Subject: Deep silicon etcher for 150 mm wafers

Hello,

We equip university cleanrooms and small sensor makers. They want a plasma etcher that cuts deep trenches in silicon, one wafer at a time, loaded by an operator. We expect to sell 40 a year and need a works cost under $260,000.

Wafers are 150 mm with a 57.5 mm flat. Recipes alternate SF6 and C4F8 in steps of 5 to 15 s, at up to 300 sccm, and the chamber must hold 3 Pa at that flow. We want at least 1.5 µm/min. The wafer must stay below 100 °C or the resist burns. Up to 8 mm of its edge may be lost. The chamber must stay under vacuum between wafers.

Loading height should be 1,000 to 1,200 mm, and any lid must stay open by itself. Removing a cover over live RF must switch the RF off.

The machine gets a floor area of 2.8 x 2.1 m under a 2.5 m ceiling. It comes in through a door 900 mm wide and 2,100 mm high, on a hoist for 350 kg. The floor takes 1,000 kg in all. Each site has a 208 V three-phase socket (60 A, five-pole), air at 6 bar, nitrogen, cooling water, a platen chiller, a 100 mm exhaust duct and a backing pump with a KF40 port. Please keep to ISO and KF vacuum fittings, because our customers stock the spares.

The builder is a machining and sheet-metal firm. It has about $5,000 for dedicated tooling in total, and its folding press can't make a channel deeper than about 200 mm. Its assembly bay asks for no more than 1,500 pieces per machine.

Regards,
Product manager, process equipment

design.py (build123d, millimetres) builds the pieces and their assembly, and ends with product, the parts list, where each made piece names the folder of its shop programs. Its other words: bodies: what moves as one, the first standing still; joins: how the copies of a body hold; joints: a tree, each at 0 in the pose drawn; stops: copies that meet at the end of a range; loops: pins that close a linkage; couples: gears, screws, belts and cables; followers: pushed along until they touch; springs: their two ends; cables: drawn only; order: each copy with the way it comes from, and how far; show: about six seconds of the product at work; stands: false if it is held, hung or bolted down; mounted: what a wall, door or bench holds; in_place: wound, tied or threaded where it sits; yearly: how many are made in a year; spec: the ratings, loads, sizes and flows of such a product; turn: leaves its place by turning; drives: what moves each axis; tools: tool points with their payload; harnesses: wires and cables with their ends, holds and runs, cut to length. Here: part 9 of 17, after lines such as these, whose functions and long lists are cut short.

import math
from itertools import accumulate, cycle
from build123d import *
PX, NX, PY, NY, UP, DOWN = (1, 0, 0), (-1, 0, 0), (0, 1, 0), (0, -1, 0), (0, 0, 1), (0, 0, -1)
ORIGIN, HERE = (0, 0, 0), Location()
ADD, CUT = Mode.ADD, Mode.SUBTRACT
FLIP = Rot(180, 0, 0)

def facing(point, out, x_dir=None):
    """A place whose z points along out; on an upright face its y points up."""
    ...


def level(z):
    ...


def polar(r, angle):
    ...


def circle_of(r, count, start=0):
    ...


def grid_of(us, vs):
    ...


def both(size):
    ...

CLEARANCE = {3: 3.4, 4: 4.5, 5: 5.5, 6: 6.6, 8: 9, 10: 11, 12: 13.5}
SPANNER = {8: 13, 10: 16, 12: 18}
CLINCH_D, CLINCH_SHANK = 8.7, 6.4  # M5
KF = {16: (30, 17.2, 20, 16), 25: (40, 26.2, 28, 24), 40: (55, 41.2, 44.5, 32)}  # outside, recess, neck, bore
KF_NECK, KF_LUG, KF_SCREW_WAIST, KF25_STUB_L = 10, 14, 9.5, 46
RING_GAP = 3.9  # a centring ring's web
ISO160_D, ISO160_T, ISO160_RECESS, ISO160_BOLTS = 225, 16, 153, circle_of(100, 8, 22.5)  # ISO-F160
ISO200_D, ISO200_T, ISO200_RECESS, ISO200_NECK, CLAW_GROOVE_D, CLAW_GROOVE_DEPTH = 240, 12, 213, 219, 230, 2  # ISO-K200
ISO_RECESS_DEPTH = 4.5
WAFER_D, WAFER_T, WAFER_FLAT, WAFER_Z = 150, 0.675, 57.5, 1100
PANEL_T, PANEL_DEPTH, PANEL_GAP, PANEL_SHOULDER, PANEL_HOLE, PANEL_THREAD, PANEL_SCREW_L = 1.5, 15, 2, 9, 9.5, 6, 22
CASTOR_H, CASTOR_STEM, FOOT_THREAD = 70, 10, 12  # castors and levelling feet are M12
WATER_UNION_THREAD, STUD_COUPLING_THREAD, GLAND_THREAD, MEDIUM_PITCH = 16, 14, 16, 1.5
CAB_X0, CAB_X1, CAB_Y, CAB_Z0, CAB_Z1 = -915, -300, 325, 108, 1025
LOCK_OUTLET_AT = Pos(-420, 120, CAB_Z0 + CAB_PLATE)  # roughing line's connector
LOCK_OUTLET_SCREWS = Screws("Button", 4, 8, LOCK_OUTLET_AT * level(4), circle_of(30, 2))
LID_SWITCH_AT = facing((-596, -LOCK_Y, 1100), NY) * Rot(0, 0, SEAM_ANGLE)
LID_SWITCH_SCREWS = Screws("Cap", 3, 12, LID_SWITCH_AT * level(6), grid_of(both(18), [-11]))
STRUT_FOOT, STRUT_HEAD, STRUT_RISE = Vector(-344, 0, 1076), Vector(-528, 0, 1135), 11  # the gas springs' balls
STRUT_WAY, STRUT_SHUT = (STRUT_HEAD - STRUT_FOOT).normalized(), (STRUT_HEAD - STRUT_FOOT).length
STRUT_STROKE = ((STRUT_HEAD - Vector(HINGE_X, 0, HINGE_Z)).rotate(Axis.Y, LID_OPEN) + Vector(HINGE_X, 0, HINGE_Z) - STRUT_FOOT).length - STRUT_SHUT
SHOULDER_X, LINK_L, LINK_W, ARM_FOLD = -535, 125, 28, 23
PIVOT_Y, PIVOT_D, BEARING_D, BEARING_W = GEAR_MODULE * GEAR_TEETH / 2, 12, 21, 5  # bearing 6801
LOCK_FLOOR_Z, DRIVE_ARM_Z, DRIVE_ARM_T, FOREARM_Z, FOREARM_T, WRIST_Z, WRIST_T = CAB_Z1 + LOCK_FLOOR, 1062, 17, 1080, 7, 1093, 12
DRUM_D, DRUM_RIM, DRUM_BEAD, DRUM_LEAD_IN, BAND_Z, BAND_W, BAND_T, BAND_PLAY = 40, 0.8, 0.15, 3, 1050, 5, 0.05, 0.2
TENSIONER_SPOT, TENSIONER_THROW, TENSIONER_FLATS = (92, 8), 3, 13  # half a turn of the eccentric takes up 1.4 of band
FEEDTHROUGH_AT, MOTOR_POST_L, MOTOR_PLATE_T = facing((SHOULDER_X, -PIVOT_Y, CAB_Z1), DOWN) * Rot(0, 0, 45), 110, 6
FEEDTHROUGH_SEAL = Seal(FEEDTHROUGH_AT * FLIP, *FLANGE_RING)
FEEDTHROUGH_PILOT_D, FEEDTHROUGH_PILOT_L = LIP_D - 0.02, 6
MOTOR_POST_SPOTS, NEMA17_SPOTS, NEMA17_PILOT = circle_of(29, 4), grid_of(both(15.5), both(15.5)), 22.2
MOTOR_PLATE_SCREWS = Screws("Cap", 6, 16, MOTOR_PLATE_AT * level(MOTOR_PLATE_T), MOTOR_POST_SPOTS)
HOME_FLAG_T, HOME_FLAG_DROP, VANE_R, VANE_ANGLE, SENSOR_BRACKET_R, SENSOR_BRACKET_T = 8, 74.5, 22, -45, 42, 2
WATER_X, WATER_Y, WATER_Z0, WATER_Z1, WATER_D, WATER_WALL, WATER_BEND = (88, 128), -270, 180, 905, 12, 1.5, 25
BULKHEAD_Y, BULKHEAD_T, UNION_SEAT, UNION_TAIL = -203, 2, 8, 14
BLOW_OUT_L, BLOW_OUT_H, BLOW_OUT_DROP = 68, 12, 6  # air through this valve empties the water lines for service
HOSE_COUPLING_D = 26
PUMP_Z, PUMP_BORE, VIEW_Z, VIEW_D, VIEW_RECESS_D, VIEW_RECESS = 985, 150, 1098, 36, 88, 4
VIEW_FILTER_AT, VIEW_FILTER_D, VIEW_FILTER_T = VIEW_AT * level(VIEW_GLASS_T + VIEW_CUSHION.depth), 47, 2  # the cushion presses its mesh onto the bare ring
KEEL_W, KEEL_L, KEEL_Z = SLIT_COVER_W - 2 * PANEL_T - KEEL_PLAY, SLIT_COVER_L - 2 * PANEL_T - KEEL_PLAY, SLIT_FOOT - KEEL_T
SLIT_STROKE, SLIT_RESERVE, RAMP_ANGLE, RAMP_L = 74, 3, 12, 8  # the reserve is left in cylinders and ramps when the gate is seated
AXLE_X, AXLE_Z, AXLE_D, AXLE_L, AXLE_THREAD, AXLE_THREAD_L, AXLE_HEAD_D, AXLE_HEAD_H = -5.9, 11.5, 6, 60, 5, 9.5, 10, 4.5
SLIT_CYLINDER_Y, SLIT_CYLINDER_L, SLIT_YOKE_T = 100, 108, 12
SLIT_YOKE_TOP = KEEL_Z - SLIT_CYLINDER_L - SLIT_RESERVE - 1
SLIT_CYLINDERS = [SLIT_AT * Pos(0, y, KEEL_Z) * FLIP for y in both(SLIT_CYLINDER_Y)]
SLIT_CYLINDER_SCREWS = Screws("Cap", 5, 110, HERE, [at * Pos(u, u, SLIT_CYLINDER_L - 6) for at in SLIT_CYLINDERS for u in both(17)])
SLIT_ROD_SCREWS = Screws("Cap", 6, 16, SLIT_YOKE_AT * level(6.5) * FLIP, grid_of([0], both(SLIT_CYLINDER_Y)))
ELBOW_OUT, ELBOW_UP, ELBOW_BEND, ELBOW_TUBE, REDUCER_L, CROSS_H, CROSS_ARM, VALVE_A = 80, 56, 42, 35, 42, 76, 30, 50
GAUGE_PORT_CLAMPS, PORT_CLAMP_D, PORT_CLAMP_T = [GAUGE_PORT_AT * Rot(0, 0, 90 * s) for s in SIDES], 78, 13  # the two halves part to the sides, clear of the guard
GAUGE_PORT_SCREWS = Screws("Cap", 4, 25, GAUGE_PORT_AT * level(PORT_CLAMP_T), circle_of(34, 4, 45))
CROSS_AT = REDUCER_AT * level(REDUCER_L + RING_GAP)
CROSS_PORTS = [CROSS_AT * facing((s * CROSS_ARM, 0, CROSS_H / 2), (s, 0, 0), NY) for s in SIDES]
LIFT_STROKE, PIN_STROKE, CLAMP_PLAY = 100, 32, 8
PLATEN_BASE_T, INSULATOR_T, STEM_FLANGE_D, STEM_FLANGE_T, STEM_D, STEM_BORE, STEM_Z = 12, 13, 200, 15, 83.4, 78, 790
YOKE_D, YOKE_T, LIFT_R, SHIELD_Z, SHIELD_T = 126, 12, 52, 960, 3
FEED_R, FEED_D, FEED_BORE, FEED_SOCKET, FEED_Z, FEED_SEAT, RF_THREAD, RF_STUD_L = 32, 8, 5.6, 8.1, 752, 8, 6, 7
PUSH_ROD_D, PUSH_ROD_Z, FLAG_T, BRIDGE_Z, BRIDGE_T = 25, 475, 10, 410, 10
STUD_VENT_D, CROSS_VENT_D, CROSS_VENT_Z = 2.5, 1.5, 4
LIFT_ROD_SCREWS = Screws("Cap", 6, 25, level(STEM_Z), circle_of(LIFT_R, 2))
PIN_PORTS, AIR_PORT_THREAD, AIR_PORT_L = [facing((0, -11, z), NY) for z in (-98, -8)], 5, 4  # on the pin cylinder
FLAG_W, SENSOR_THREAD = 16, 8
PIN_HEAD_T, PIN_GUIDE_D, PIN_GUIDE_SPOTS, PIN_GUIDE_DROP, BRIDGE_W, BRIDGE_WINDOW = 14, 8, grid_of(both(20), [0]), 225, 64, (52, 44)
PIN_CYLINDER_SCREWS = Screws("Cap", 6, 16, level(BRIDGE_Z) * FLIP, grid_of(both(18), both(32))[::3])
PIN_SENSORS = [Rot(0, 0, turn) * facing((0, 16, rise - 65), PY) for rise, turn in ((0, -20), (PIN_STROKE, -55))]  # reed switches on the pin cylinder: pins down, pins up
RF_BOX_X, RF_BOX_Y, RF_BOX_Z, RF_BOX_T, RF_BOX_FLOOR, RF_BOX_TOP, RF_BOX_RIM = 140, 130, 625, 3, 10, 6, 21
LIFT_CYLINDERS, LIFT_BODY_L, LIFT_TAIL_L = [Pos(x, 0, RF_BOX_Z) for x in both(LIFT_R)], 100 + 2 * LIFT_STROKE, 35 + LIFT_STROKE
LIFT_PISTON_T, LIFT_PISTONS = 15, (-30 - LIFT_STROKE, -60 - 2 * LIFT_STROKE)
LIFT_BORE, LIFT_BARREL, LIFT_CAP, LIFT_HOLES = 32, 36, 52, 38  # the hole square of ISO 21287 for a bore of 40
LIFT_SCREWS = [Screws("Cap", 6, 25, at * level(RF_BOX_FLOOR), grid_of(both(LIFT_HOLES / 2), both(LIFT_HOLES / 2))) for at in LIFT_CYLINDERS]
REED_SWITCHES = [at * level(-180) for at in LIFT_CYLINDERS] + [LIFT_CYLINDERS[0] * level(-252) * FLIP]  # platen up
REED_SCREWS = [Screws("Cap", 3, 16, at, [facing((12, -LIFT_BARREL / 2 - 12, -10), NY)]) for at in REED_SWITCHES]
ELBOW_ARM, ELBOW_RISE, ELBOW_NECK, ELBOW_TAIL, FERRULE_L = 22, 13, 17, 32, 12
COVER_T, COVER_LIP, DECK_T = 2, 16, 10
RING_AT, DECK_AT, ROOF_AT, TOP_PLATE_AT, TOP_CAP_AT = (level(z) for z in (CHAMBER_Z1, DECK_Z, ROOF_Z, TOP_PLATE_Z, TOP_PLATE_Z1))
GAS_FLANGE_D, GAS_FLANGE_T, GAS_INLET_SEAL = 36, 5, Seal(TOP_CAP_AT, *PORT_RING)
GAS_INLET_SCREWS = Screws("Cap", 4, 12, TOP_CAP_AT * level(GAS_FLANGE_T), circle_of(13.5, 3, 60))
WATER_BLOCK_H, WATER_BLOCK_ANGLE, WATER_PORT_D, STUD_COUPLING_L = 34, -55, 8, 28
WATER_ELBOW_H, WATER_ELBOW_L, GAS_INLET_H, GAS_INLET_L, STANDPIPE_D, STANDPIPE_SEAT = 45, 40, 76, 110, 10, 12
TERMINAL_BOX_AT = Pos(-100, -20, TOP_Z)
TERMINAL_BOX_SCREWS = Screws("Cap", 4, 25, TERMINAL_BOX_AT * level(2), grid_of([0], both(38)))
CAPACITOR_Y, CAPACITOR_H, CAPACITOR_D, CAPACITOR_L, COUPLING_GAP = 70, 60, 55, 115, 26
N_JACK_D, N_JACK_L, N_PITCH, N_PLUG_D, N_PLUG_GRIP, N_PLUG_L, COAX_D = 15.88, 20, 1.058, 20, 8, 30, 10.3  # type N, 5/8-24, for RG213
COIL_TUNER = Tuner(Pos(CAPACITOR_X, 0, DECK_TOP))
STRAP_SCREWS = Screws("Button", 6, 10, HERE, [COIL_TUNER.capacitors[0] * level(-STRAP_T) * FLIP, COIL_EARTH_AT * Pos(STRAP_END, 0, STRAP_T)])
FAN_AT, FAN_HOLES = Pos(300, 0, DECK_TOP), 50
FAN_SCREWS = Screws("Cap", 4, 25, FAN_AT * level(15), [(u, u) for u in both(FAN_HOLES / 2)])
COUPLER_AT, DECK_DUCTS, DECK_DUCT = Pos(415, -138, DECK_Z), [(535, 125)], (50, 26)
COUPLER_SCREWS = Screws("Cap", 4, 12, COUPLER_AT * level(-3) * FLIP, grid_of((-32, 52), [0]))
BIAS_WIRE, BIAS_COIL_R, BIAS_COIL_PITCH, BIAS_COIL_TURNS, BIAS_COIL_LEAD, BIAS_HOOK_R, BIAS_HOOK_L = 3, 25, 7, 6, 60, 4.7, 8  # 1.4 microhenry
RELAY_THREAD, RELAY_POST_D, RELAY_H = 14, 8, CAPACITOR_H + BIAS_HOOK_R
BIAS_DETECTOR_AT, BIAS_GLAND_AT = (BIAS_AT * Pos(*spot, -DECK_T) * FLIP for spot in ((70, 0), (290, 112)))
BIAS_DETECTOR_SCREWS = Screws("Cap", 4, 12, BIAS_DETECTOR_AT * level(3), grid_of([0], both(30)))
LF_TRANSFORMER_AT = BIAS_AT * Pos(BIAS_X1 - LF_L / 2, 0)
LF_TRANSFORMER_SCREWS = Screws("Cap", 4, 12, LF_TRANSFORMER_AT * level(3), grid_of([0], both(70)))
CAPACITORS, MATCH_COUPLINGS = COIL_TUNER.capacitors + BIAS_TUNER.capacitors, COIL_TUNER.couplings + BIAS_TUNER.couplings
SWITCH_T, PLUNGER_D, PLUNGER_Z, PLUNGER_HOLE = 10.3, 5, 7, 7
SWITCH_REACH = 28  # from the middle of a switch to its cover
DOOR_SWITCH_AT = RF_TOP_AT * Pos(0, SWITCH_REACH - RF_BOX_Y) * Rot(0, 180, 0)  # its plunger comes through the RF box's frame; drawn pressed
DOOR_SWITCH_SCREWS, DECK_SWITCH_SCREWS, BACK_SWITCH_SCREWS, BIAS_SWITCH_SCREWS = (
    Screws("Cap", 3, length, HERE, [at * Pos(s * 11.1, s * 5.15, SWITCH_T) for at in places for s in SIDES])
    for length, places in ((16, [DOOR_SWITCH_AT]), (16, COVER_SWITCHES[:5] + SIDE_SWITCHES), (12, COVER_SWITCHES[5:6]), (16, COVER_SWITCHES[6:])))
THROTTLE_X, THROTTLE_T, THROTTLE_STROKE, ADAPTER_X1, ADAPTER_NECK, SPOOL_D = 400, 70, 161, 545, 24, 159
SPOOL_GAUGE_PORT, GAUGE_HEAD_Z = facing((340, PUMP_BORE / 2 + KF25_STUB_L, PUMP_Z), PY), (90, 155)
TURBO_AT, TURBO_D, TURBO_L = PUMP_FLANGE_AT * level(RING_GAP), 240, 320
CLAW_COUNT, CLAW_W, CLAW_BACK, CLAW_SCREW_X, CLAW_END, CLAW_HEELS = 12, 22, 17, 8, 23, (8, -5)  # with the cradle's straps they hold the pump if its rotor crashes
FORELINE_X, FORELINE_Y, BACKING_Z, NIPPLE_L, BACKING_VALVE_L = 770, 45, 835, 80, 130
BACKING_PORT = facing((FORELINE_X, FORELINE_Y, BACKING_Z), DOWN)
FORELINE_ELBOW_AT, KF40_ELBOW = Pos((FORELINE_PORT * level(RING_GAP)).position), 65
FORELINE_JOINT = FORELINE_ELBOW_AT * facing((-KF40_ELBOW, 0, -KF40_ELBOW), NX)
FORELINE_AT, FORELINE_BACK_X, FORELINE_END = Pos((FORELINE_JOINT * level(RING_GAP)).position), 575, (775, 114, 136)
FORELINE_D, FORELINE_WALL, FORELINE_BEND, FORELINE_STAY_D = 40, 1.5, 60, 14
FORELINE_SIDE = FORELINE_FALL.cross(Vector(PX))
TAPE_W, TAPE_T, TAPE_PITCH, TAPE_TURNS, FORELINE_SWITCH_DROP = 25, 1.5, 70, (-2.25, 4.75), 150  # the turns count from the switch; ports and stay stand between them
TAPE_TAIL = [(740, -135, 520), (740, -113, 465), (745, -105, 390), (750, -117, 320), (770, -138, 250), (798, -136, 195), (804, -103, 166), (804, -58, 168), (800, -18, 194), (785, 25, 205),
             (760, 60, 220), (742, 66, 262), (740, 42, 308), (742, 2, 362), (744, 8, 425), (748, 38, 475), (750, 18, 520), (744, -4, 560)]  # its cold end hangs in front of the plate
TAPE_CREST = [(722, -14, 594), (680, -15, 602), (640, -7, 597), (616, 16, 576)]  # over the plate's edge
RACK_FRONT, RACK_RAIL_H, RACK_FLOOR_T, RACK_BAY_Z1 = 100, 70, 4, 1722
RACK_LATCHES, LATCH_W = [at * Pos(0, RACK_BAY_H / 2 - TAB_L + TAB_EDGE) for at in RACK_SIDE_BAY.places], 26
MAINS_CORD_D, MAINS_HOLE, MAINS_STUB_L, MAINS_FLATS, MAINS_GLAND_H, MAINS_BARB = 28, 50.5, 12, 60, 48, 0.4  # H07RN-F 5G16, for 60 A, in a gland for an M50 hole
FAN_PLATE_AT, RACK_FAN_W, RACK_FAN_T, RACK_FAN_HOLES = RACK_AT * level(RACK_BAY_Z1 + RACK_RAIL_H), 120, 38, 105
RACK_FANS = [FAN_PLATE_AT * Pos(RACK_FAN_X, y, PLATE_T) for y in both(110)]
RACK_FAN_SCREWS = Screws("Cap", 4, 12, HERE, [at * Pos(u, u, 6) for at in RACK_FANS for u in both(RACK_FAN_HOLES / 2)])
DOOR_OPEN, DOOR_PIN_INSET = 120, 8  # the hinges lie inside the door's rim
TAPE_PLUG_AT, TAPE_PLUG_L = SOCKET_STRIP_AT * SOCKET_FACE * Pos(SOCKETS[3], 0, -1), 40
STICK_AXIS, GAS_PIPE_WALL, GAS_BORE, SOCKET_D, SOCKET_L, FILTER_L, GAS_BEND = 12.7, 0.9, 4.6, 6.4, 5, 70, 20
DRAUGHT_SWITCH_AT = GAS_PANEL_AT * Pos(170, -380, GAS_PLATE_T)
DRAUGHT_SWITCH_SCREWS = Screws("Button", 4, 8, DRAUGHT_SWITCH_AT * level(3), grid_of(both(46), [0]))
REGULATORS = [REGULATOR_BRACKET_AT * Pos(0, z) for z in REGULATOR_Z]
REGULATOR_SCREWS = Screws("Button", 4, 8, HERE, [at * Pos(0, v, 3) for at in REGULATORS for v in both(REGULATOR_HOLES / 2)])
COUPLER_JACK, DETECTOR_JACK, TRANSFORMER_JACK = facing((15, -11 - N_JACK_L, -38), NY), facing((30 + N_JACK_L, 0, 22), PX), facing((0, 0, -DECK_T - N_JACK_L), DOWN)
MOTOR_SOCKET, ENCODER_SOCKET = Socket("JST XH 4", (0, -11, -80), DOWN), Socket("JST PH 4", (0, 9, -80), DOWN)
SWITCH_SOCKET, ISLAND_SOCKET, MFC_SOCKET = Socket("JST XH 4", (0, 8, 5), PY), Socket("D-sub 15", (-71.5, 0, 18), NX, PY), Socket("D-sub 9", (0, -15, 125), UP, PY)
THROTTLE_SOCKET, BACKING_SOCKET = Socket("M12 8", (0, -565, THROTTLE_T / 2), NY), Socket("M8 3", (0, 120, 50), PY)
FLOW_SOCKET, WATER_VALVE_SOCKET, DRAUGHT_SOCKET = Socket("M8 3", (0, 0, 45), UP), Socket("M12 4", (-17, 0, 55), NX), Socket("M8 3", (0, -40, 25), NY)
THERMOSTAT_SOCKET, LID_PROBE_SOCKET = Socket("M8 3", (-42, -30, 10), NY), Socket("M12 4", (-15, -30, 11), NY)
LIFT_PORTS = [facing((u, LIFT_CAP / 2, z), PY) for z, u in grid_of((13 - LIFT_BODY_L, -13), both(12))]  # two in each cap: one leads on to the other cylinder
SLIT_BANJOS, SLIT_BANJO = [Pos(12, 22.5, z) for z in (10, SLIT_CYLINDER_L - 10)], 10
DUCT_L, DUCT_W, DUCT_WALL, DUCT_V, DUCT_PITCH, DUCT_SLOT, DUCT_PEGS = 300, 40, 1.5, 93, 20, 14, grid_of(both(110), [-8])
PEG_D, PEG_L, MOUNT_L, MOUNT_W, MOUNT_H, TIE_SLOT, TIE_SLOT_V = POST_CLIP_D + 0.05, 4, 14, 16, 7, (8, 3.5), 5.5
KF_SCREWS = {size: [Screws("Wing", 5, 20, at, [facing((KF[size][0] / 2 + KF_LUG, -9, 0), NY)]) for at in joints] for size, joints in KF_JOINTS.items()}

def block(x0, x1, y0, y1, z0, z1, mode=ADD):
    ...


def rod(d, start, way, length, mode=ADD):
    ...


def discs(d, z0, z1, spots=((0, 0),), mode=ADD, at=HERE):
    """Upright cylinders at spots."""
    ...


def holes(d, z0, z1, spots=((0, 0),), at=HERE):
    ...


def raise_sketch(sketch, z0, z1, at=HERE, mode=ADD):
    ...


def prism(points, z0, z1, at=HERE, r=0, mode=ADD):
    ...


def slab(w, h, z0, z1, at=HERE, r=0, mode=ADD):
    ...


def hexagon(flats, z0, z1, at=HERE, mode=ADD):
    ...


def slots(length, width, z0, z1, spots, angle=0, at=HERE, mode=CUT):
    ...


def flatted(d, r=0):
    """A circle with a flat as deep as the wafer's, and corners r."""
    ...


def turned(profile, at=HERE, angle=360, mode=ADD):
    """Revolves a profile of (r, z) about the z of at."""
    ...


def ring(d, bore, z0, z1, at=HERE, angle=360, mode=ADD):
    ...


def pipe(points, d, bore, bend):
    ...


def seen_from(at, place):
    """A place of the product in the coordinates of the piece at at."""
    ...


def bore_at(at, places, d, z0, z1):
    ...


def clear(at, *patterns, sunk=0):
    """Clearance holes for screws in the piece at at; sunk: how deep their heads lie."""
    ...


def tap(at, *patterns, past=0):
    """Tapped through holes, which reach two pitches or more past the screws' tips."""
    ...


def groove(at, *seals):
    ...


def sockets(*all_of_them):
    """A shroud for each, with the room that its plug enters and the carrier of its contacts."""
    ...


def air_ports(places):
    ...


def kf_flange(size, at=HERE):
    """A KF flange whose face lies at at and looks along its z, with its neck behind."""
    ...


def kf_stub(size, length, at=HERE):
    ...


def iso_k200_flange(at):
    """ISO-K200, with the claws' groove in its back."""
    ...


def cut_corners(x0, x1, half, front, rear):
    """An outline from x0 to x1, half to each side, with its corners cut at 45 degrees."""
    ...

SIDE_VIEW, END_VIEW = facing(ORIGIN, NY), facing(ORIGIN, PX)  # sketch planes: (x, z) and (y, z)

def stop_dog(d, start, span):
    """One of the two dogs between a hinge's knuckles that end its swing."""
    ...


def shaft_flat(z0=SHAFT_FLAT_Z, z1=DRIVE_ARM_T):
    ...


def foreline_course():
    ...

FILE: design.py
def make_wiring_duct():
    with BuildPart() as duct:  # with its cover on
        slab(DUCT_L, DUCT_W, 0, DUCT_W)
        slab(DUCT_L, DUCT_W - 2 * DUCT_WALL, DUCT_WALL, DUCT_W - DUCT_WALL, mode=CUT)
        with Locations((0, 0, DUCT_W / 2)), GridLocations(DUCT_PITCH, 0, DUCT_L // DUCT_PITCH, 1):
            Box(DUCT_SLOT, DUCT_W, DUCT_W - 6, mode=CUT)
        discs(PEG_D, -PEG_L, 0, DUCT_PEGS)
    return duct.part


def make_n_plug():
    with BuildPart() as plug:  # z = 0 is the jack's mouth
        discs(N_PLUG_D, -N_PLUG_GRIP, 10)
        hexagon(16, 10, 17)
        discs(COAX_D + 2.7, 17, N_PLUG_L)  # crimp sleeve
        holes(N_JACK_D, -N_PLUG_GRIP, 0)
    return plug.part


def make_tape_plug():
    with BuildPart() as plug:  # NEMA 5-15P
        turned([(0, 0), (13, 0), (13, 22), (6, 30), (5, TAPE_PLUG_L), (0, TAPE_PLUG_L)])
        for v in both(6.35):
            slab(6, 1.5, -9, 0, Pos(4, v))
        discs(5, -9, 0, [(-8, 0)])
    return plug.part


def make_clinch_nut():
    with BuildPart() as nut:
        ring(CLINCH_D, 5, 0, 2)
        ring(CLINCH_SHANK, 5, -0.9, 0)
    return nut.part


def make_cover_switch():
    with BuildPart() as switch:
        slab(28, 16, 0, SWITCH_T, r=2)
        rod(PLUNGER_D, (0, 0, PLUNGER_Z), NY, SWITCH_REACH)
        clear(DOOR_SWITCH_AT, DOOR_SWITCH_SCREWS)
        sockets(SWITCH_SOCKET)
    return switch.part


def make_kf_flange(size):
    with BuildPart() as flange:
        kf_flange(size)
    return flange.part


def make_hose_coupling():
    r = HOSE_COUPLING_D / 2
    with BuildPart() as coupling:
        turned([(3, 0), (8.5, 0), (8.5, 24), (10, 24), (10, 40), (r, 42), (r, 66), (7, 66), (7, 46), (3, 46)])
    return coupling.part

def make_mains_plug():
    with BuildPart() as plug:
        turned([(0, 0), (22, 0), (24, 40), (40, 70), (40, 150), (52, 150), (52, 180), (35, 180), (35, 245), (31, 245), (31, 185), (0, 185)])
        discs(8, 185, 240, circle_of(18, 5))
    return plug.part


def make_mains_gland():
    with BuildPart() as gland:
        r = MAINS_HOLE / 2
        turned([(0, -MAINS_STUB_L), (r - 1, -MAINS_STUB_L), (r + MAINS_BARB, -RACK_FLOOR_T), (r, -RACK_FLOOR_T), (r, MAINS_GLAND_H), (0, MAINS_GLAND_H)])  # snaps under the floor
        hexagon(MAINS_FLATS, 0, 8)
        hexagon(MAINS_FLATS, 20, MAINS_GLAND_H)
        holes(MAINS_CORD_D, -MAINS_STUB_L, MAINS_GLAND_H)
    return gland.part


def make_rack_latch():
    with BuildPart() as latch:
        slab(LATCH_W, LATCH_W, 0, 4, r=4)
        discs(18, 4, 6)
        block(-1, 1, -7, 7, 3, 6, CUT)
        discs(PANEL_SHOULDER, -PANEL_DEPTH, 0)
        discs(PANEL_THREAD, -PANEL_SCREW_L, 0)
    return latch.part


def make_rack_fan():
    with BuildPart() as fan:
        slab(RACK_FAN_W, RACK_FAN_W, 0, RACK_FAN_T, r=6)
        for k in range(7):
            ring(RACK_FAN_W - 4, 48, 0, RACK_FAN_T, Rot(0, 0, 360 * k / 7), 42, CUT)
        holes(CLEARANCE[RACK_FAN_SCREWS.d], 0, RACK_FAN_T, grid_of(both(RACK_FAN_HOLES / 2), both(RACK_FAN_HOLES / 2)))
        clear(RACK_FANS[0], RACK_FAN_SCREWS, sunk=RACK_FAN_T)
    return fan.part


def make_gas_filter():
    with BuildPart() as gas_filter:
        turned([(0, 0), (5, 0), (5, 10), (KF[25][3] / 2, 16), (KF[25][3] / 2, FILTER_L - 16), (5, FILTER_L - 10), (5, FILTER_L), (0, FILTER_L)])
        holes(GAS_BORE, 0, FILTER_L)
        for z in (0, FILTER_L - SOCKET_L):
            holes(SOCKET_D, z, z + SOCKET_L)
    return gas_filter.part


def make_draught_switch():
    with BuildPart() as switch:
        slab(104, 20, 0, 3, r=4)
        discs(80, 0, 45)
        rod(6, (0, 30, 15), PY, 24)
        clear(DRAUGHT_SWITCH_AT, DRAUGHT_SWITCH_SCREWS)
        sockets(DRAUGHT_SOCKET)
    return switch.part


def make_regulator():
    with BuildPart() as regulator:
        slab(24, 72, 0, 3, r=3)
        slab(40, 40, 3, 55, r=4)
        turned([(0, 55), (17, 55), (17, 70), (20, 72), (19, 94), (0, 94)])
        rod(40, (-20, 0, 30), NX, 22)  # gauge
        clear(REGULATORS[0], REGULATOR_SCREWS)
    return regulator.part


def make_castor():
    axle = 25 - CASTOR_H
    with BuildPart() as fork:
        turned([(0, -17), (36, -17), (43, -13), (43, -7), (38, -3), (30, -3), (30, 0), (6, 0), (6, CASTOR_STEM), (0, CASTOR_STEM)])
        for y in (-24, 21):
            prism([(-30, -16), (24, -16), (-8, axle - 9), (-30, axle - 9)], y, y + 3, SIDE_VIEW)
        rod(10, (-18, -26, axle), PY, 52)
        turned([(0, -20), (22, -20), (25, -17), (25, 17), (22, 20), (0, 20)], facing((-18, 0, axle), PY))  # wheel
    return fork.part


def make_levelling_foot():
    with BuildPart() as foot:
        turned([(0, 0), (26, 0), (26, 4), (9, 20), (6, 20), (6, 122), (0, 122)])
        hexagon(14, 20, 28)
    return foot.part


def make_hinge_pin():
    with BuildPart() as pin:
        turned([(0, -12.5), (2.5, -12.5), (2.5, -3), (2.98, -3), (2.98, 22), (5, 22), (5, 26.5), (0, 26.5)])
        hexagon(3, 24, 26.5, mode=CUT)
    return pin.part


def make_door_hinge_pin():
    wall = DOOR_PIN_INSET - PANEL_T
    with BuildPart() as hinge:
        discs(11, 3, 28)
        prism([(3, 0), (-0.5, 0), (-0.5, -16), (-16, -16), (-16, wall), (-40, wall), (-40, wall - 3), (-19, wall - 3), (-19, -19), (3, -19)], 3, 28)  # goes round the rim's swing
        discs(5, -28, 3)
        stop_dog(11, 0, 120)
    return hinge.part


def make_door_hinge_leaf():
    face = DOOR_PIN_INSET - PANEL_T
    with BuildPart() as leaf:
        discs(11, -28, -3)
        block(face - 3, face, -24, 2, -28, -3)
        holes(5.1, -28, -3)
        stop_dog(11, 120, 240 - DOOR_OPEN)
    return leaf.part


def make_cam_lock_body():
    with BuildPart() as body:
        slab(28, 48, 0, 6, r=2)
        discs(20, -16, 0)
        holes(10.1, -16, 6)
        holes(16, 2, 6)
        ring(16, 10.1, -20, -16, angle=135)
    return body.part


def make_cam_lock_barrel():
    with BuildPart() as barrel:
        discs(15, 2, 6)
        discs(10, -20, 2)
        discs(16, -25, -20.1)
        ring(16, 9, -20.1, -16.1, Rot(0, 0, 135), 135)
        block(-5, 5, -1, 1, 3, 6, CUT)
        holes(4, -25, -17)
    return barrel.part


def make_cam_tongue():
    with BuildPart() as tongue:
        slots(42, 18, -27, -25, [(12, 0)], mode=ADD)
        holes(CLEARANCE[4], -27, -25)
    return tongue.part


def ball_socket(x, way):
    discs(13, STRUT_RISE - 2.4, STRUT_RISE + 5.6, [(x, 0)])
    rod(7, (x + 5 * way, 0, STRUT_RISE), (way, 0, 0), 17)
    with Locations((x, 0, STRUT_RISE)):
        Sphere(4.1, mode=CUT)


def make_ball_stud():
    with BuildPart() as stud:
        discs(6, -10, 0)
        hexagon(9, 0, 4)
        discs(4.4, 0, STRUT_RISE)
        with Locations((0, 0, STRUT_RISE)):
            Sphere(4)
    return stud.part


def make_gas_spring_tube():
    with BuildPart() as tube:
        ball_socket(0, 1)
        rod(14, (22, 0, STRUT_RISE), PX, 135)
        rod(11, (60, 0, STRUT_RISE), PX, 8 + STRUT_STROKE, CUT)
        rod(6.1, (60, 0, STRUT_RISE), PX, 100, CUT)
    return tube.part


def make_gas_spring_rod():
    with BuildPart() as spring_rod:
        rod(6, (60, 0, STRUT_RISE), PX, STRUT_SHUT - 80)
        rod(10.9, (60, 0, STRUT_RISE), PX, 8)
        ball_socket(STRUT_SHUT, -1)
    return spring_rod.part


def make_lid_switch():
    with BuildPart() as switch:
        slab(52, 36, 0, 6, r=1.5)
        block(-26, 26, 2, 18, 0, 0.6, CUT)  # the lid passes behind it
        clear(LID_SWITCH_AT, LID_SWITCH_SCREWS)
    return switch.part


def make_feedthrough_housing():
    with BuildPart() as housing:
        discs(72, 0, 10)
        discs(44, 10, 70)
        discs(FEEDTHROUGH_PILOT_D, -FEEDTHROUGH_PILOT_L, 0)
        chamfer(housing.edges().sort_by(Axis.Z)[0], 0.5)
        holes(PIVOT_D + 0.1, -FEEDTHROUGH_PILOT_L, 70)
        holes(24.1, 19.95, 60.05)
        holes(CLEARANCE[MOTOR_PLATE_SCREWS.d], 0, 10, MOTOR_POST_SPOTS)
        groove(FEEDTHROUGH_AT, FEEDTHROUGH_SEAL)
    return housing.part


def make_feedthrough_shaft():
    face = CAB_Z1 - DRIVE_ARM_Z
    with BuildPart() as shaft:
        discs(PIVOT_D, face - 95, DRIVE_ARM_T)
        discs(24, face - 60, face - 20)  # its bearings and seal
        shaft_flat()
        shaft_flat(face - HOME_FLAG_DROP - 3, face - HOME_FLAG_DROP + 3)
    return shaft.part


def make_gear_motor_case():
    with BuildPart() as case:  # NEMA 17 with a planetary head; the shaft points to +z
        slab(42, 42, -36, 0, r=4)
        prism(cut_corners(-21, 21, 21, 5, 5), -80, -36)
        discs(22, 0, 2)
        holes(8.1, -20, 2)
        holes(16.1, -20.05, -7.95)
        holes(3, -8, 0, NEMA17_SPOTS)
        sockets(MOTOR_SOCKET, ENCODER_SOCKET)
    return case.part


def make_gear_motor_shaft():
    with BuildPart() as shaft:
        discs(8, -8, 27)
        discs(16, -20, -8)
    return shaft.part


def make_band():
    wheels = [(Vector(), DRUM_D / 2), (Vector(LINK_L, 0), DRUM_D / 4), (Vector(TENSIONER_SPOT), BEARING_D / 2)]
    leaves = [math.degrees(math.atan2((b - a).Y, (b - a).X) - math.acos((ra - rb) / (b - a).length)) for (a, ra), (b, rb) in zip(wheels, wheels[1:] + wheels[:1])]
    with BuildPart() as band:
        with BuildSketch(Plane.XY.offset(BAND_Z - DRIVE_ARM_Z)):
            for grow, mode in ((BAND_T, ADD), (0, CUT)):
                with BuildLine():
                    wraps = []
                    for k, (centre, r) in enumerate(wheels):
                        wraps.append(CenterArc(centre, r + grow, leaves[k - 1], (leaves[k] - leaves[k - 1]) % 360))
                    for k, wrap in enumerate(wraps):
                        Line(wraps[k - 1] @ 1, wrap @ 0)
                make_face(mode=mode)
        extrude(amount=BAND_W)
    return band.part


def make_wafer():
    with BuildPart() as wafer:
        raise_sketch(flatted(WAFER_D), 0, WAFER_T)
    return wafer.part


def make_centring_ring(recess, cord=5, outer=0):
    r = (recess - 0.25) / 2
    with BuildPart() as centring:  # with its O-ring, as squeezed
        ring(2 * r, 2 * r - 2.5, *both(RING_GAP / 2 + 2))
        ring(2 * (r + cord + 1), 2 * r - 1, *both(RING_GAP / 2))
        if outer:
            ring(outer, 2 * (r + cord + 1), *both(RING_GAP / 2))  # the outer ring carries the clamping force
    return centring.part


def make_kf_jaw(size):
    """Half of a hinged clamp, on the +y side."""
    rim, bore = KF[size][0] / 2, KF[size][2] / 2 + 2
    wide = lambda r: 3 + RING_GAP / 2 + (rim - r) * math.tan(math.radians(15))
    with BuildPart() as jaw:
        discs(2 * rim + 14, -8, 8)
        block(rim, rim + 20, 0, 9, -7, 7)  # lug
        block(-2 * rim, 3 * rim, -2 * rim, 0.5, -8, 8, CUT)
        discs(10, 0, 7, [(-rim - 12, 0)])  # knuckle
        block(-rim - 12, -rim, 0.5, 5, 0, 7)
        rod(KF_SCREWS[size][0].d, (rim + KF_LUG, 0, 0), PY, 9, CUT)
        turned([(0, -8), (bore, -8), (bore, -wide(bore)), (rim + 2, -wide(rim + 2)), (rim + 2, wide(rim + 2)), (bore, wide(bore)), (bore, 8), (0, 8)], mode=CUT)
    return jaw.part


def make_kf_stub(size, length):
    with BuildPart() as stub:
        kf_stub(size, length)
    return stub.part


def make_kf_bulkhead():
    with BuildPart() as bulkhead:
        kf_stub(25, 35, level(35))
        kf_stub(25, 35, level(-35) * FLIP)
        ring(74, KF[25][3], 0, 4)
        clear(LOCK_OUTLET_AT, LOCK_OUTLET_SCREWS)
    return bulkhead.part


def make_gauge_elbow():
    with BuildPart() as elbow:
        pipe([(0, 0, RING_GAP + KF_NECK), (0, 0, ELBOW_OUT), (0, ELBOW_UP - KF_NECK, ELBOW_OUT)], ELBOW_TUBE, ELBOW_TUBE - 3.3, ELBOW_BEND)
        kf_flange(40, level(RING_GAP) * FLIP)
        kf_flange(40, facing((0, ELBOW_UP, ELBOW_OUT), PY))
    return elbow.part


def make_gauge_port_clamp():
    """Half of a bulkhead clamp, on the +y side; it stands on the chamber and holds the flange by its cone."""
    rim, bore, r = KF[40][0] / 2, KF[40][2] / 2 + 2, PORT_CLAMP_D / 2
    under = lambda u: RING_GAP + 3 + (rim - u) * math.tan(math.radians(15))
    with BuildPart() as clamp:
        turned([(bore, under(bore)), (rim + 2, under(rim + 2)), (rim + 2, 0), (r, 0), (r, PORT_CLAMP_T), (bore, PORT_CLAMP_T)], angle=180)
        block(*both(PORT_CLAMP_D), -1, 0.5, -1, PORT_CLAMP_T + 1, CUT)
        clear(GAUGE_PORT_CLAMPS[0], GAUGE_PORT_SCREWS)
    return clamp.part


def make_reducer():
    with BuildPart() as reducer:
        kf_flange(40, FLIP)
        turned([(KF[40][3] / 2, KF_NECK), (ELBOW_TUBE / 2, KF_NECK), (KF[25][2] / 2, REDUCER_L - KF_NECK), (KF[25][3] / 2, REDUCER_L - KF_NECK)])
        kf_flange(25, level(REDUCER_L))
    return reducer.part


def make_gauge_cross():
    with BuildPart() as cross:
        kf_stub(25, CROSS_H - KF_NECK, FLIP)
        kf_flange(25, level(CROSS_H))
        for port in CROSS_PORTS:
            kf_stub(16, CROSS_ARM - 5, seen_from(CROSS_AT, port))
        holes(KF[25][3], 0, CROSS_H)
        rod(KF[16][3], (-CROSS_ARM, 0, CROSS_H / 2), PX, 2 * CROSS_ARM, CUT)
    return cross.part


def make_angle_valve_body():
    with BuildPart() as body:
        slab(50, 50, 28, 80, r=3)
        kf_stub(25, 28, FLIP)
        kf_stub(25, VALVE_A - 25, facing((VALVE_A, 0, VALVE_A), PX))
        holes(KF[25][3], 0, 40)
        holes(36, 34, 74)
        rod(KF[25][3], (0, 0, VALVE_A), PX, VALVE_A, CUT)
    return body.part


def make_angle_valve_actuator():
    with BuildPart() as actuator:
        slab(50, 50, 80, 146, r=3)
        for k in range(4):
            slots(8, 2.5, 84, 142, grid_of([26], range(-18, 19, 6)), at=Rot(0, 0, 90 * k))  # ribs
        slab(42, 42, 146, 158, r=6)
        block(-20, 0, -10, 10, 158, 183)  # position switch
    return actuator.part


def make_pressure_switch():
    with BuildPart() as switch:
        kf_stub(16, 16, FLIP)
        hexagon(32, 16, 56)
        discs(24, 56, 62)
        slab(16, 22, 62, 104, r=3)
    return switch.part


def make_gauge(size, w, h, length):
    with BuildPart() as gauge:
        kf_stub(size, 25, FLIP)
        slab(w, h, 25, 25 + length, r=4)
        discs(12, 25 + length, 33 + length)
    return gauge.part


def make_wide_range_gauge():
    with BuildPart() as gauge:
        kf_stub(25, 25, FLIP)
        discs(48, 25, GAUGE_HEAD_Z[0])  # the cell in its magnet
        slab(70, 90, *GAUGE_HEAD_Z, Pos(0, 20), 3)  # electronics
        discs(12, GAUGE_HEAD_Z[1], GAUGE_HEAD_Z[1] + 8)
    return gauge.part


def make_manometer():
    with BuildPart() as manometer:
        discs(104, 26, 166)
        fillet(manometer.edges().filter_by(GeomType.CIRCLE), 3)
        ring(104, 102, 135, 137, mode=CUT)
        kf_stub(16, 26, FLIP)
        slab(12, 32, 166, 172, Pos(34, 0), 3)  # D-sub socket
    return manometer.part


def make_gate_axle():
    r, core, head, top = AXLE_D / 2 - 0.02, AXLE_THREAD / 2, AXLE_HEAD_D / 2, AXLE_L + AXLE_HEAD_H
    with BuildPart() as axle:
        turned([(0, -AXLE_THREAD_L), (core, -AXLE_THREAD_L), (core, 0), (r, 0), (r, AXLE_L), (head, AXLE_L), (head, top), (0, top)])
        hexagon(3, AXLE_L + 2, top, mode=CUT)
        holes(CROSS_VENT_D, -AXLE_THREAD_L, AXLE_L + 2)
    return axle.part


def make_slit_cylinder():
    with BuildPart() as cylinder:  # its rod points to +z
        slab(45, 45, 0, SLIT_CYLINDER_L, r=2)
        holes(32, 8, 20 + SLIT_RESERVE + SLIT_STROKE)
        holes(12.1, 8, SLIT_CYLINDER_L)
        clear(SLIT_CYLINDERS[0], SLIT_CYLINDER_SCREWS, sunk=6)
        with Locations(*SLIT_BANJOS):  # banjo tees in its ports
            Box(SLIT_BANJO, SLIT_BANJO, SLIT_BANJO, align=(Align.CENTER, Align.MIN, Align.CENTER))
    return cylinder.part


def make_slit_cylinder_rod():
    with BuildPart() as piston:
        discs(31.9, 8 + SLIT_RESERVE, 20 + SLIT_RESERVE)
        discs(12, 20, KEEL_Z - SLIT_YOKE_TOP)
        tap(SLIT_CYLINDERS[0], SLIT_ROD_SCREWS)
    return piston.part


def make_speed_valve():
    with BuildPart() as valve:
        slab(26, 18, -24, -PANEL_T, r=3)
        discs(12, -PANEL_T, 6)
        holes(6, 3, 6)  # needle screw
    return valve.part


def make_throttle_body():
    with BuildPart() as body:
        discs(ISO160_D, 0, THROTTLE_T)
        block(-100, 100, -297, 0, 8, THROTTLE_T - 8)
        block(-110, 110, -312, -297, 2, THROTTLE_T - 2)  # bonnet
        rod(62, (0, -312, THROTTLE_T / 2), NY, 253)  # stepper and screw
        holes(PUMP_BORE, 0, THROTTLE_T)
        for z in (0, THROTTLE_T):
            holes(ISO160_RECESS, z - ISO_RECESS_DEPTH, z + ISO_RECESS_DEPTH)
            holes(10, z - 18, z + 18, ISO160_BOLTS)
        block(-86, 86, -85 - THROTTLE_STROKE, 85, 24.9, 45.1, CUT)
        rod(16.1, (0, 0, THROTTLE_T / 2), NY, 500, CUT)
        sockets(THROTTLE_SOCKET)
    return body.part


def make_throttle_gate():
    with BuildPart() as gate:
        slab(170, 170, 25, 45, r=70)
        rod(16, (0, -80, THROTTLE_T / 2), NY, 250)
        holes(30, 43, 45, grid_of(both(25), [0]))
        holes(12, 42, 45, grid_of([0], both(60)))
    return gate.part


def make_turbo_case():
    port = seen_from(TURBO_AT, BACKING_PORT)
    with BuildPart() as case:
        iso_k200_flange(FLIP)
        turned([(ISO200_RECESS / 2, ISO200_T), (ISO200_NECK / 2, ISO200_T), (ISO200_NECK / 2, 32), (TURBO_D / 2, 42), (TURBO_D / 2, TURBO_L - 35), (100, TURBO_L - 25), (100, TURBO_L),
                (0, TURBO_L), (0, 250.1), (22.1, 250.1), (22.1, 239.9), (15.1, 239.9), (15.1, 170), (ISO200_RECESS / 2, 170)])
        kf_stub(40, 56, port)
        holes(KF[40][3], -85, 0, at=port)
        holes(28, 160, port.position.Z, [(port.position.X, -82)])
        discs(36, TURBO_L, TURBO_L + 14, [(0, 45)])  # socket
        discs(14, TURBO_L, TURBO_L + 14, grid_of(both(50), [-45]))  # water
    return case.part


def make_turbo_rotor():
    with BuildPart() as rotor:
        discs(80, 20, 165)
        discs(30, 165, 240)
        discs(44, 240, 250)
        with BuildSketch() as stage:
            with PolarLocations(70, 16):
                Rectangle(68, 12)
        for k in range(5):
            raise_sketch(stage.sketch, 24 + 28 * k, 32 + 28 * k, Rot(0, 0, 11 * k))
    return rotor.part


def make_foreline_bellows():
    with BuildPart() as bellows:
        kf_flange(40, FLIP)
        folds = [(21 - 3 * (k % 2), KF_NECK + 5 * k) for k in range((NIPPLE_L - 2 * KF_NECK) // 5 + 1)]
        turned([(KF[40][3] / 2, KF_NECK), *folds, (KF[40][3] / 2, NIPPLE_L - KF_NECK)])
        kf_flange(40, level(NIPPLE_L))
    return bellows.part


def make_backing_valve():
    neck = 30
    with BuildPart() as valve:
        slab(65, 65, neck, BACKING_VALVE_L - neck, r=4)
        for end in (FLIP, level(BACKING_VALVE_L)):
            kf_stub(40, neck, end)
        holes(KF[40][3], 0, BACKING_VALVE_L)
        slab(60, 60, 30, 120, facing((0, 0, BACKING_VALVE_L / 2), PY), 6)  # actuator
        sockets(BACKING_SOCKET)
    return valve.part


def make_foreline_elbow():
    with BuildPart() as elbow:
        kf_flange(40)
        pipe([(0, 0, -KF_NECK), (0, 0, -KF40_ELBOW), (KF_NECK - KF40_ELBOW, 0, -KF40_ELBOW)], 40, 37, 50)
        kf_flange(40, seen_from(FORELINE_ELBOW_AT, FORELINE_JOINT))
    return elbow.part


def make_claw(heel, hole):
    """One half of an ISO-K double claw; its nose bears in the flange's groove."""
    back, nose = ISO200_T + RING_GAP / 2, (CLAW_GROOVE_D - ISO200_D) / 2
    with BuildPart() as claw:
        prism([(0.5, heel), (CLAW_BACK, heel), (CLAW_BACK, CLAW_END), (nose + 3, CLAW_END), (nose - 2, CLAW_END - 5), (nose - 2, back - CLAW_GROOVE_DEPTH),
               (nose + 1.5, back - CLAW_GROOVE_DEPTH), (nose + 1.5, back + 0.5), (0.5, back + 0.5)], *both(CLAW_W / 2), SIDE_VIEW)
        holes(hole, heel, CLAW_END, [(CLAW_SCREW_X, 0)])
    return claw.part


def make_heating_tape():
    with BuildLine() as course:
        FilletPolyline(*foreline_course(), radius=FORELINE_BEND)
    axis, steps = course.wire(), 12
    switch = FORELINE_AT.position.X - KF_NECK - FORELINE_BACK_X + (math.pi / 2 - 2) * FORELINE_BEND + FORELINE_SWITCH_DROP
    wound = []
    for k in range(round(steps * TAPE_TURNS[0]), round(steps * TAPE_TURNS[1]) + 1):
        before, middle, after = (axis @ ((switch + TAPE_PITCH * k / steps + u) / axis.length) for u in (-TAPE_W / 2, 0, TAPE_W / 2))
        along, (u, v) = (after - before).normalized(), polar(-1, 360 * k / steps)
        out = FORELINE_SIDE * u + along.cross(FORELINE_SIDE) * v
        wound.append((middle + out * (FORELINE_D / 2 + (before + after - middle * 2).length), -along, out))  # it lies wider round the bends
    spots = [Vector(spot) - FORELINE_AT.position for spot in TAPE_TAIL + TAPE_CREST] + [wound[0][0]]
    free = []
    for k, face in enumerate([PX] * len(TAPE_TAIL) + [UP] * len(TAPE_CREST)):
        along = (spots[k + 1] - spots[max(k - 1, 0)]).normalized()
        across = along.cross(Vector(face)).normalized()
        free.append((spots[k], across, across.cross(along)))
    rows = free + wound
    run = [0, *accumulate((b[0] - a[0]).length for a, b in zip(rows, rows[1:]))]
    edges = [Edge.make_spline([spot + across * (s * TAPE_W / 2) + out * t for spot, across, out in rows], parameters=run) for s, t in ((-1, 0), (1, 0), (1, TAPE_T), (-1, TAPE_T))]
    sides = [Face.make_surface_from_curves(a, b) for a, b in zip(edges, edges[1:] + edges[:1])]
    ends = [Face(Wire.make_polygon([edge @ end for edge in edges])) for end in (0, 1)]
    with BuildPart() as tape:
        add(Solid(Shell(sides + ends)).fix())
    return tape.part

def make_lift_cylinder():
    with BuildPart() as cylinder:
        slab(LIFT_BARREL, LIFT_BARREL, -LIFT_BODY_L, 0, r=4)
        for turn, u in grid_of(range(0, 360, 90), both(7.5)):  # grooves of the profile
            slab(2.5, 4, -LIFT_BODY_L, 0, Rot(0, 0, turn) * Pos(u, LIFT_BARREL / 2), mode=CUT)
        slab(LIFT_CAP, LIFT_CAP, -26, 0, r=6)
        slab(LIFT_BARREL, LIFT_CAP, -LIFT_BODY_L, 26 - LIFT_BODY_L, r=4)
        discs(30, 0, 9)
        for z in LIFT_PISTONS:
            holes(LIFT_BORE, z - LIFT_PISTON_T, z + LIFT_STROKE)
        holes(12.1, -LIFT_BODY_L, 9)
        tap(LIFT_CYLINDERS[0], LIFT_SCREWS[0], *REED_SCREWS[::2])
        air_ports(LIFT_PORTS)
    return cylinder.part


def make_lift_rod():
    tail = -LIFT_BODY_L - LIFT_TAIL_L
    with BuildPart() as piston_rod:
        discs(12, tail, STEM_Z - YOKE_T - RF_BOX_Z)
        for z in LIFT_PISTONS:
            discs(LIFT_BORE - 0.1, z - LIFT_PISTON_T, z)
        hexagon(SPANNER[12], tail + 4, tail + 10)
        discs(20, tail + 10, tail + LIFT_TAIL_L - LIFT_STROKE - 1)  # stroke stop, on its lock nut
        tap(LIFT_CYLINDERS[0], LIFT_ROD_SCREWS)
    return piston_rod.part


def make_reed_switch():
    with BuildPart() as switch:
        block(-12, 17, -LIFT_BARREL / 2 - 16, -LIFT_BARREL / 2, -20, 20)
        clear(REED_SWITCHES[0], REED_SCREWS[0], sunk=4)
    return switch.part


def make_pin_cylinder():
    with BuildPart() as cylinder:
        turned([(0, -105), (11, -105), (11, -90), (9, -90), (9, -15), (11, -15), (11, BRIDGE_T), (0, BRIDGE_T)])
        slab(54, 78, BRIDGE_T, BRIDGE_T + PIN_HEAD_T, r=6)  # guide block
        holes(PIN_GUIDE_D + 0.1, BRIDGE_T, BRIDGE_T + PIN_HEAD_T, PIN_GUIDE_SPOTS)
        tap(level(BRIDGE_Z), PIN_CYLINDER_SCREWS)
        for at in PIN_SENSORS:
            discs(19, *both(4), at=level(at.position.Z))
            slab(8, 22, -7, 0, at)
        holes(16, -38 - PIN_STROKE, -28)
        holes(8.1, -28, BRIDGE_T + PIN_HEAD_T)
        bore_at(HERE, PIN_PORTS, AIR_PORT_THREAD, -AIR_PORT_L - 1, 0)
    return cylinder.part


def make_pin_cylinder_rod():
    shoulder = PUSH_ROD_Z - FLAG_T - BRIDGE_Z
    with BuildPart() as cylinder_rod:
        discs(15.9, -38 - PIN_STROKE, -28 - PIN_STROKE)
        discs(8, -28 - PIN_STROKE, shoulder)
        discs(6, shoulder, shoulder + 22)
        slab(50, FLAG_W, shoulder, shoulder + FLAG_T, r=2)
        discs(PIN_GUIDE_D, -PIN_GUIDE_DROP, shoulder, PIN_GUIDE_SPOTS)
        slab(50, FLAG_W, -165, -165 + FLAG_T, r=2)  # tie bar with the stroke's stop screw
        discs(8, -190, -106 - PIN_STROKE)
        hexagon(SPANNER[8], -172, -165)
    return cylinder_rod.part


def make_pin_throttle():
    with BuildPart() as throttle:
        discs(AIR_PORT_THREAD, -AIR_PORT_L, 26)  # stud and needle
        discs(10, 0, 15)  # swivels on the stud
        hexagon(8, 15, 19)
        rod(8, (0, 0, 9), NY, 18)
    return throttle.part


def make_union(thread, tube):
    with BuildPart() as union:
        discs(thread, -UNION_TAIL, 0)
        hexagon(thread + 5, 0, 6)
        discs(thread, 6, 10)
        hexagon(thread + 3, 10, 22)
        holes(tube, UNION_SEAT, 22)
        holes(tube, -UNION_TAIL, SOCKET_L - UNION_TAIL)
        holes(tube - 1.75, -UNION_TAIL, 22)
    return union.part


def make_blow_out_tee():
    arm = facing((0, -BLOW_OUT_DROP, BLOW_OUT_H), NX)
    inlet = facing((-BLOW_OUT_L, -BLOW_OUT_DROP, BLOW_OUT_H), PY)
    union = make_union(WATER_UNION_THREAD, WATER_D)
    with BuildPart() as tee:  # the valve is shut
        add(union)
        block(-18, -7, -BLOW_OUT_DROP - 5, 4, 1, 9)
        hexagon(14, 13, 22, arm)
        slab(22, 22, 22, 50, arm, 2)
        discs(9, 11, 21, at=inlet * Pos(-32, 0))  # its spindle
        hexagon(14, 50, 58, arm)
        discs(11, 58, BLOW_OUT_L + 7, at=arm)
        hexagon(12, 0, 16, inlet)
    return tee.part


def make_quick_coupling():
    with BuildPart() as coupling:
        turned([(WATER_D / 2, -12), (8, -12), (8, 16), (12, 16), (12, 24), (10, 24), (10, 40), (12, 40), (12, 58), (4.5, 58), (4.5, 0), (WATER_D / 2, 0)])
    return coupling.part


def standpipe_elbow(foot, high, reach):
    discs(STANDPIPE_D, foot, high)
    block(-8, 8, -8, 8, high - 8, high + 8)
    rod(STANDPIPE_D, (0, 0, high), PX, reach)
    hexagon(16, reach - 20, reach, facing((0, 0, high), PX))
    holes(4.6, foot, high + 3)
    rod(4.4, (0, 0, high), PX, reach, CUT)


def make_gas_inlet():
    with BuildPart() as inlet:
        discs(GAS_FLANGE_D, 0, GAS_FLANGE_T)
        standpipe_elbow(0, GAS_INLET_H, GAS_INLET_L)
        clear(TOP_CAP_AT, GAS_INLET_SCREWS)
    return inlet.part


def make_water_elbow():
    with BuildPart() as elbow:
        standpipe_elbow(STANDPIPE_SEAT, WATER_ELBOW_H, WATER_ELBOW_L)
    return elbow.part


def make_stud_coupling():
    with BuildPart() as coupling:
        discs(STUD_COUPLING_THREAD, -STUD_COUPLING_L, 0)
        hexagon(19, 0, 7)
        discs(13, 7, 11)
        hexagon(17, 11, 25)
        holes(STANDPIPE_D, STANDPIPE_SEAT, 25)
        holes(7, -STUD_COUPLING_L, STANDPIPE_SEAT)
    return coupling.part


def make_heater():
    with BuildPart() as heater:
        discs(9.9, -100, 0)
        discs(12, -10, 0)
        hexagon(14, 0, 7)
    return heater.part


def elbow_outlet(z):
    """A fitting's body at z, with a compression nut toward +x."""
    arm = facing((0, 0, z), PX)
    slab(12, 12, z - 6, z + 6, r=1.5)
    discs(11, 0, ELBOW_ARM, at=arm)
    hexagon(14, ELBOW_ARM - FERRULE_L, ELBOW_ARM, arm)
    holes(FEED_D, ELBOW_ARM - FERRULE_L, ELBOW_ARM, at=arm)
    holes(FEED_BORE, 0, ELBOW_ARM, at=arm)


def make_tube_elbow():
    with BuildPart() as elbow:
        discs(11, -ELBOW_RISE, 0)
        hexagon(14, 0, FERRULE_L)
        elbow_outlet(-ELBOW_RISE)
        holes(FEED_D, 0, FERRULE_L)
        holes(6, -ELBOW_RISE - 3.5, 0)
    return elbow.part


def make_bulkhead_elbow():
    with BuildPart() as elbow:
        discs(11, -ELBOW_TAIL, ELBOW_RISE)
        discs(WATER_UNION_THREAD, -ELBOW_NECK, 0)
        hexagon(19, 0, 5)
        hexagon(12, -ELBOW_TAIL, -18)
        elbow_outlet(ELBOW_RISE)
        holes(6, -ELBOW_TAIL, ELBOW_RISE + 3.5)
    return elbow.part


def make_rf_relay():
    with BuildPart() as relay:
        discs(RELAY_THREAD, -DECK_T, 0)
        hexagon(27, 0, 6)
        discs(26, 6, 56)
        discs(RELAY_POST_D, 56, RELAY_H + 4)  # 13.56 MHz
        rod(BIAS_WIRE + 0.1, (0, -RELAY_POST_D, RELAY_H), PY, 2 * RELAY_POST_D, CUT)
        rod(6, (0, 0, 40), PY, 20)  # 380 kHz
        rod(6, (0, 0, 48), NX, 20)  # common
    return relay.part


def make_bias_detector():
    with BuildPart() as detector:
        slab(60, 72, 0, 3, r=3)
        slab(60, 44, 3, 36, r=3)
        discs(N_JACK_D, -N_JACK_L, 0, at=DETECTOR_JACK)
        clear(BIAS_DETECTOR_AT, BIAS_DETECTOR_SCREWS)
    return detector.part


def make_lf_transformer():
    with BuildPart() as transformer:
        slab(56, 154, 0, 3, r=3)
        slab(56, 120, 3, 65, r=4)
        discs(N_JACK_D, -DECK_T - N_JACK_L, 0)
        rod(6, (-18, 60, 50), PY, 8)  # output
        clear(LF_TRANSFORMER_AT, LF_TRANSFORMER_SCREWS)
    return transformer.part


def make_terminal_box():
    with BuildPart() as box:
        slab(105, 60, 0, 35, r=4)
        slab(30, 90, 0, 2, r=3)
        block(10, 52, -48, -30, 6, 26)  # plug
        clear(TERMINAL_BOX_AT, TERMINAL_BOX_SCREWS)
        sockets(THERMOSTAT_SOCKET, LID_PROBE_SOCKET)
    return box.part


def make_capacitor_body():
    with BuildPart() as body:
        discs(CAPACITOR_D, 0, CAPACITOR_L)
        ring(CAPACITOR_D, CAPACITOR_D - 5, 30, 75, mode=CUT)  # the ceramic
        holes(6.1, CAPACITOR_L - 20, CAPACITOR_L)
        holes(14.1, CAPACITOR_L - 20.05, CAPACITOR_L - 9.95)
        tap(CAPACITORS[0], COIL_TUNER.capacitor_screws[0], STRAP_SCREWS)
    return body.part


def make_capacitor_shaft():
    with BuildPart() as shaft:
        discs(6, CAPACITOR_L - 10, CAPACITOR_L + 38)
        discs(14, CAPACITOR_L - 20, CAPACITOR_L - 10)
    return shaft.part


def make_viewport_filter():
    with BuildPart() as pane:
        discs(VIEW_FILTER_D, 0, VIEW_FILTER_T)
    return pane.part


def make_fan():
    with BuildPart() as fan:
        slab(60, 60, 0, 15, r=4)
        for k in range(6):
            ring(56, 26, 0, 15, Rot(0, 0, 60 * k), 45, CUT)
        holes(CLEARANCE[FAN_SCREWS.d], 0, 15, grid_of(both(FAN_HOLES / 2), both(FAN_HOLES / 2)))
    return fan.part


def make_rf_coupler():
    with BuildPart() as coupler:
        block(-40, 60, -11, 11, -3, 0)
        prism([(-18, -3), (22, -3), (75, -130), (35, -140)], -11, 11, SIDE_VIEW)
        discs(N_JACK_D, -N_JACK_L, 0, at=COUPLER_JACK)
        clear(COUPLER_AT, COUPLER_SCREWS)
    return coupler.part
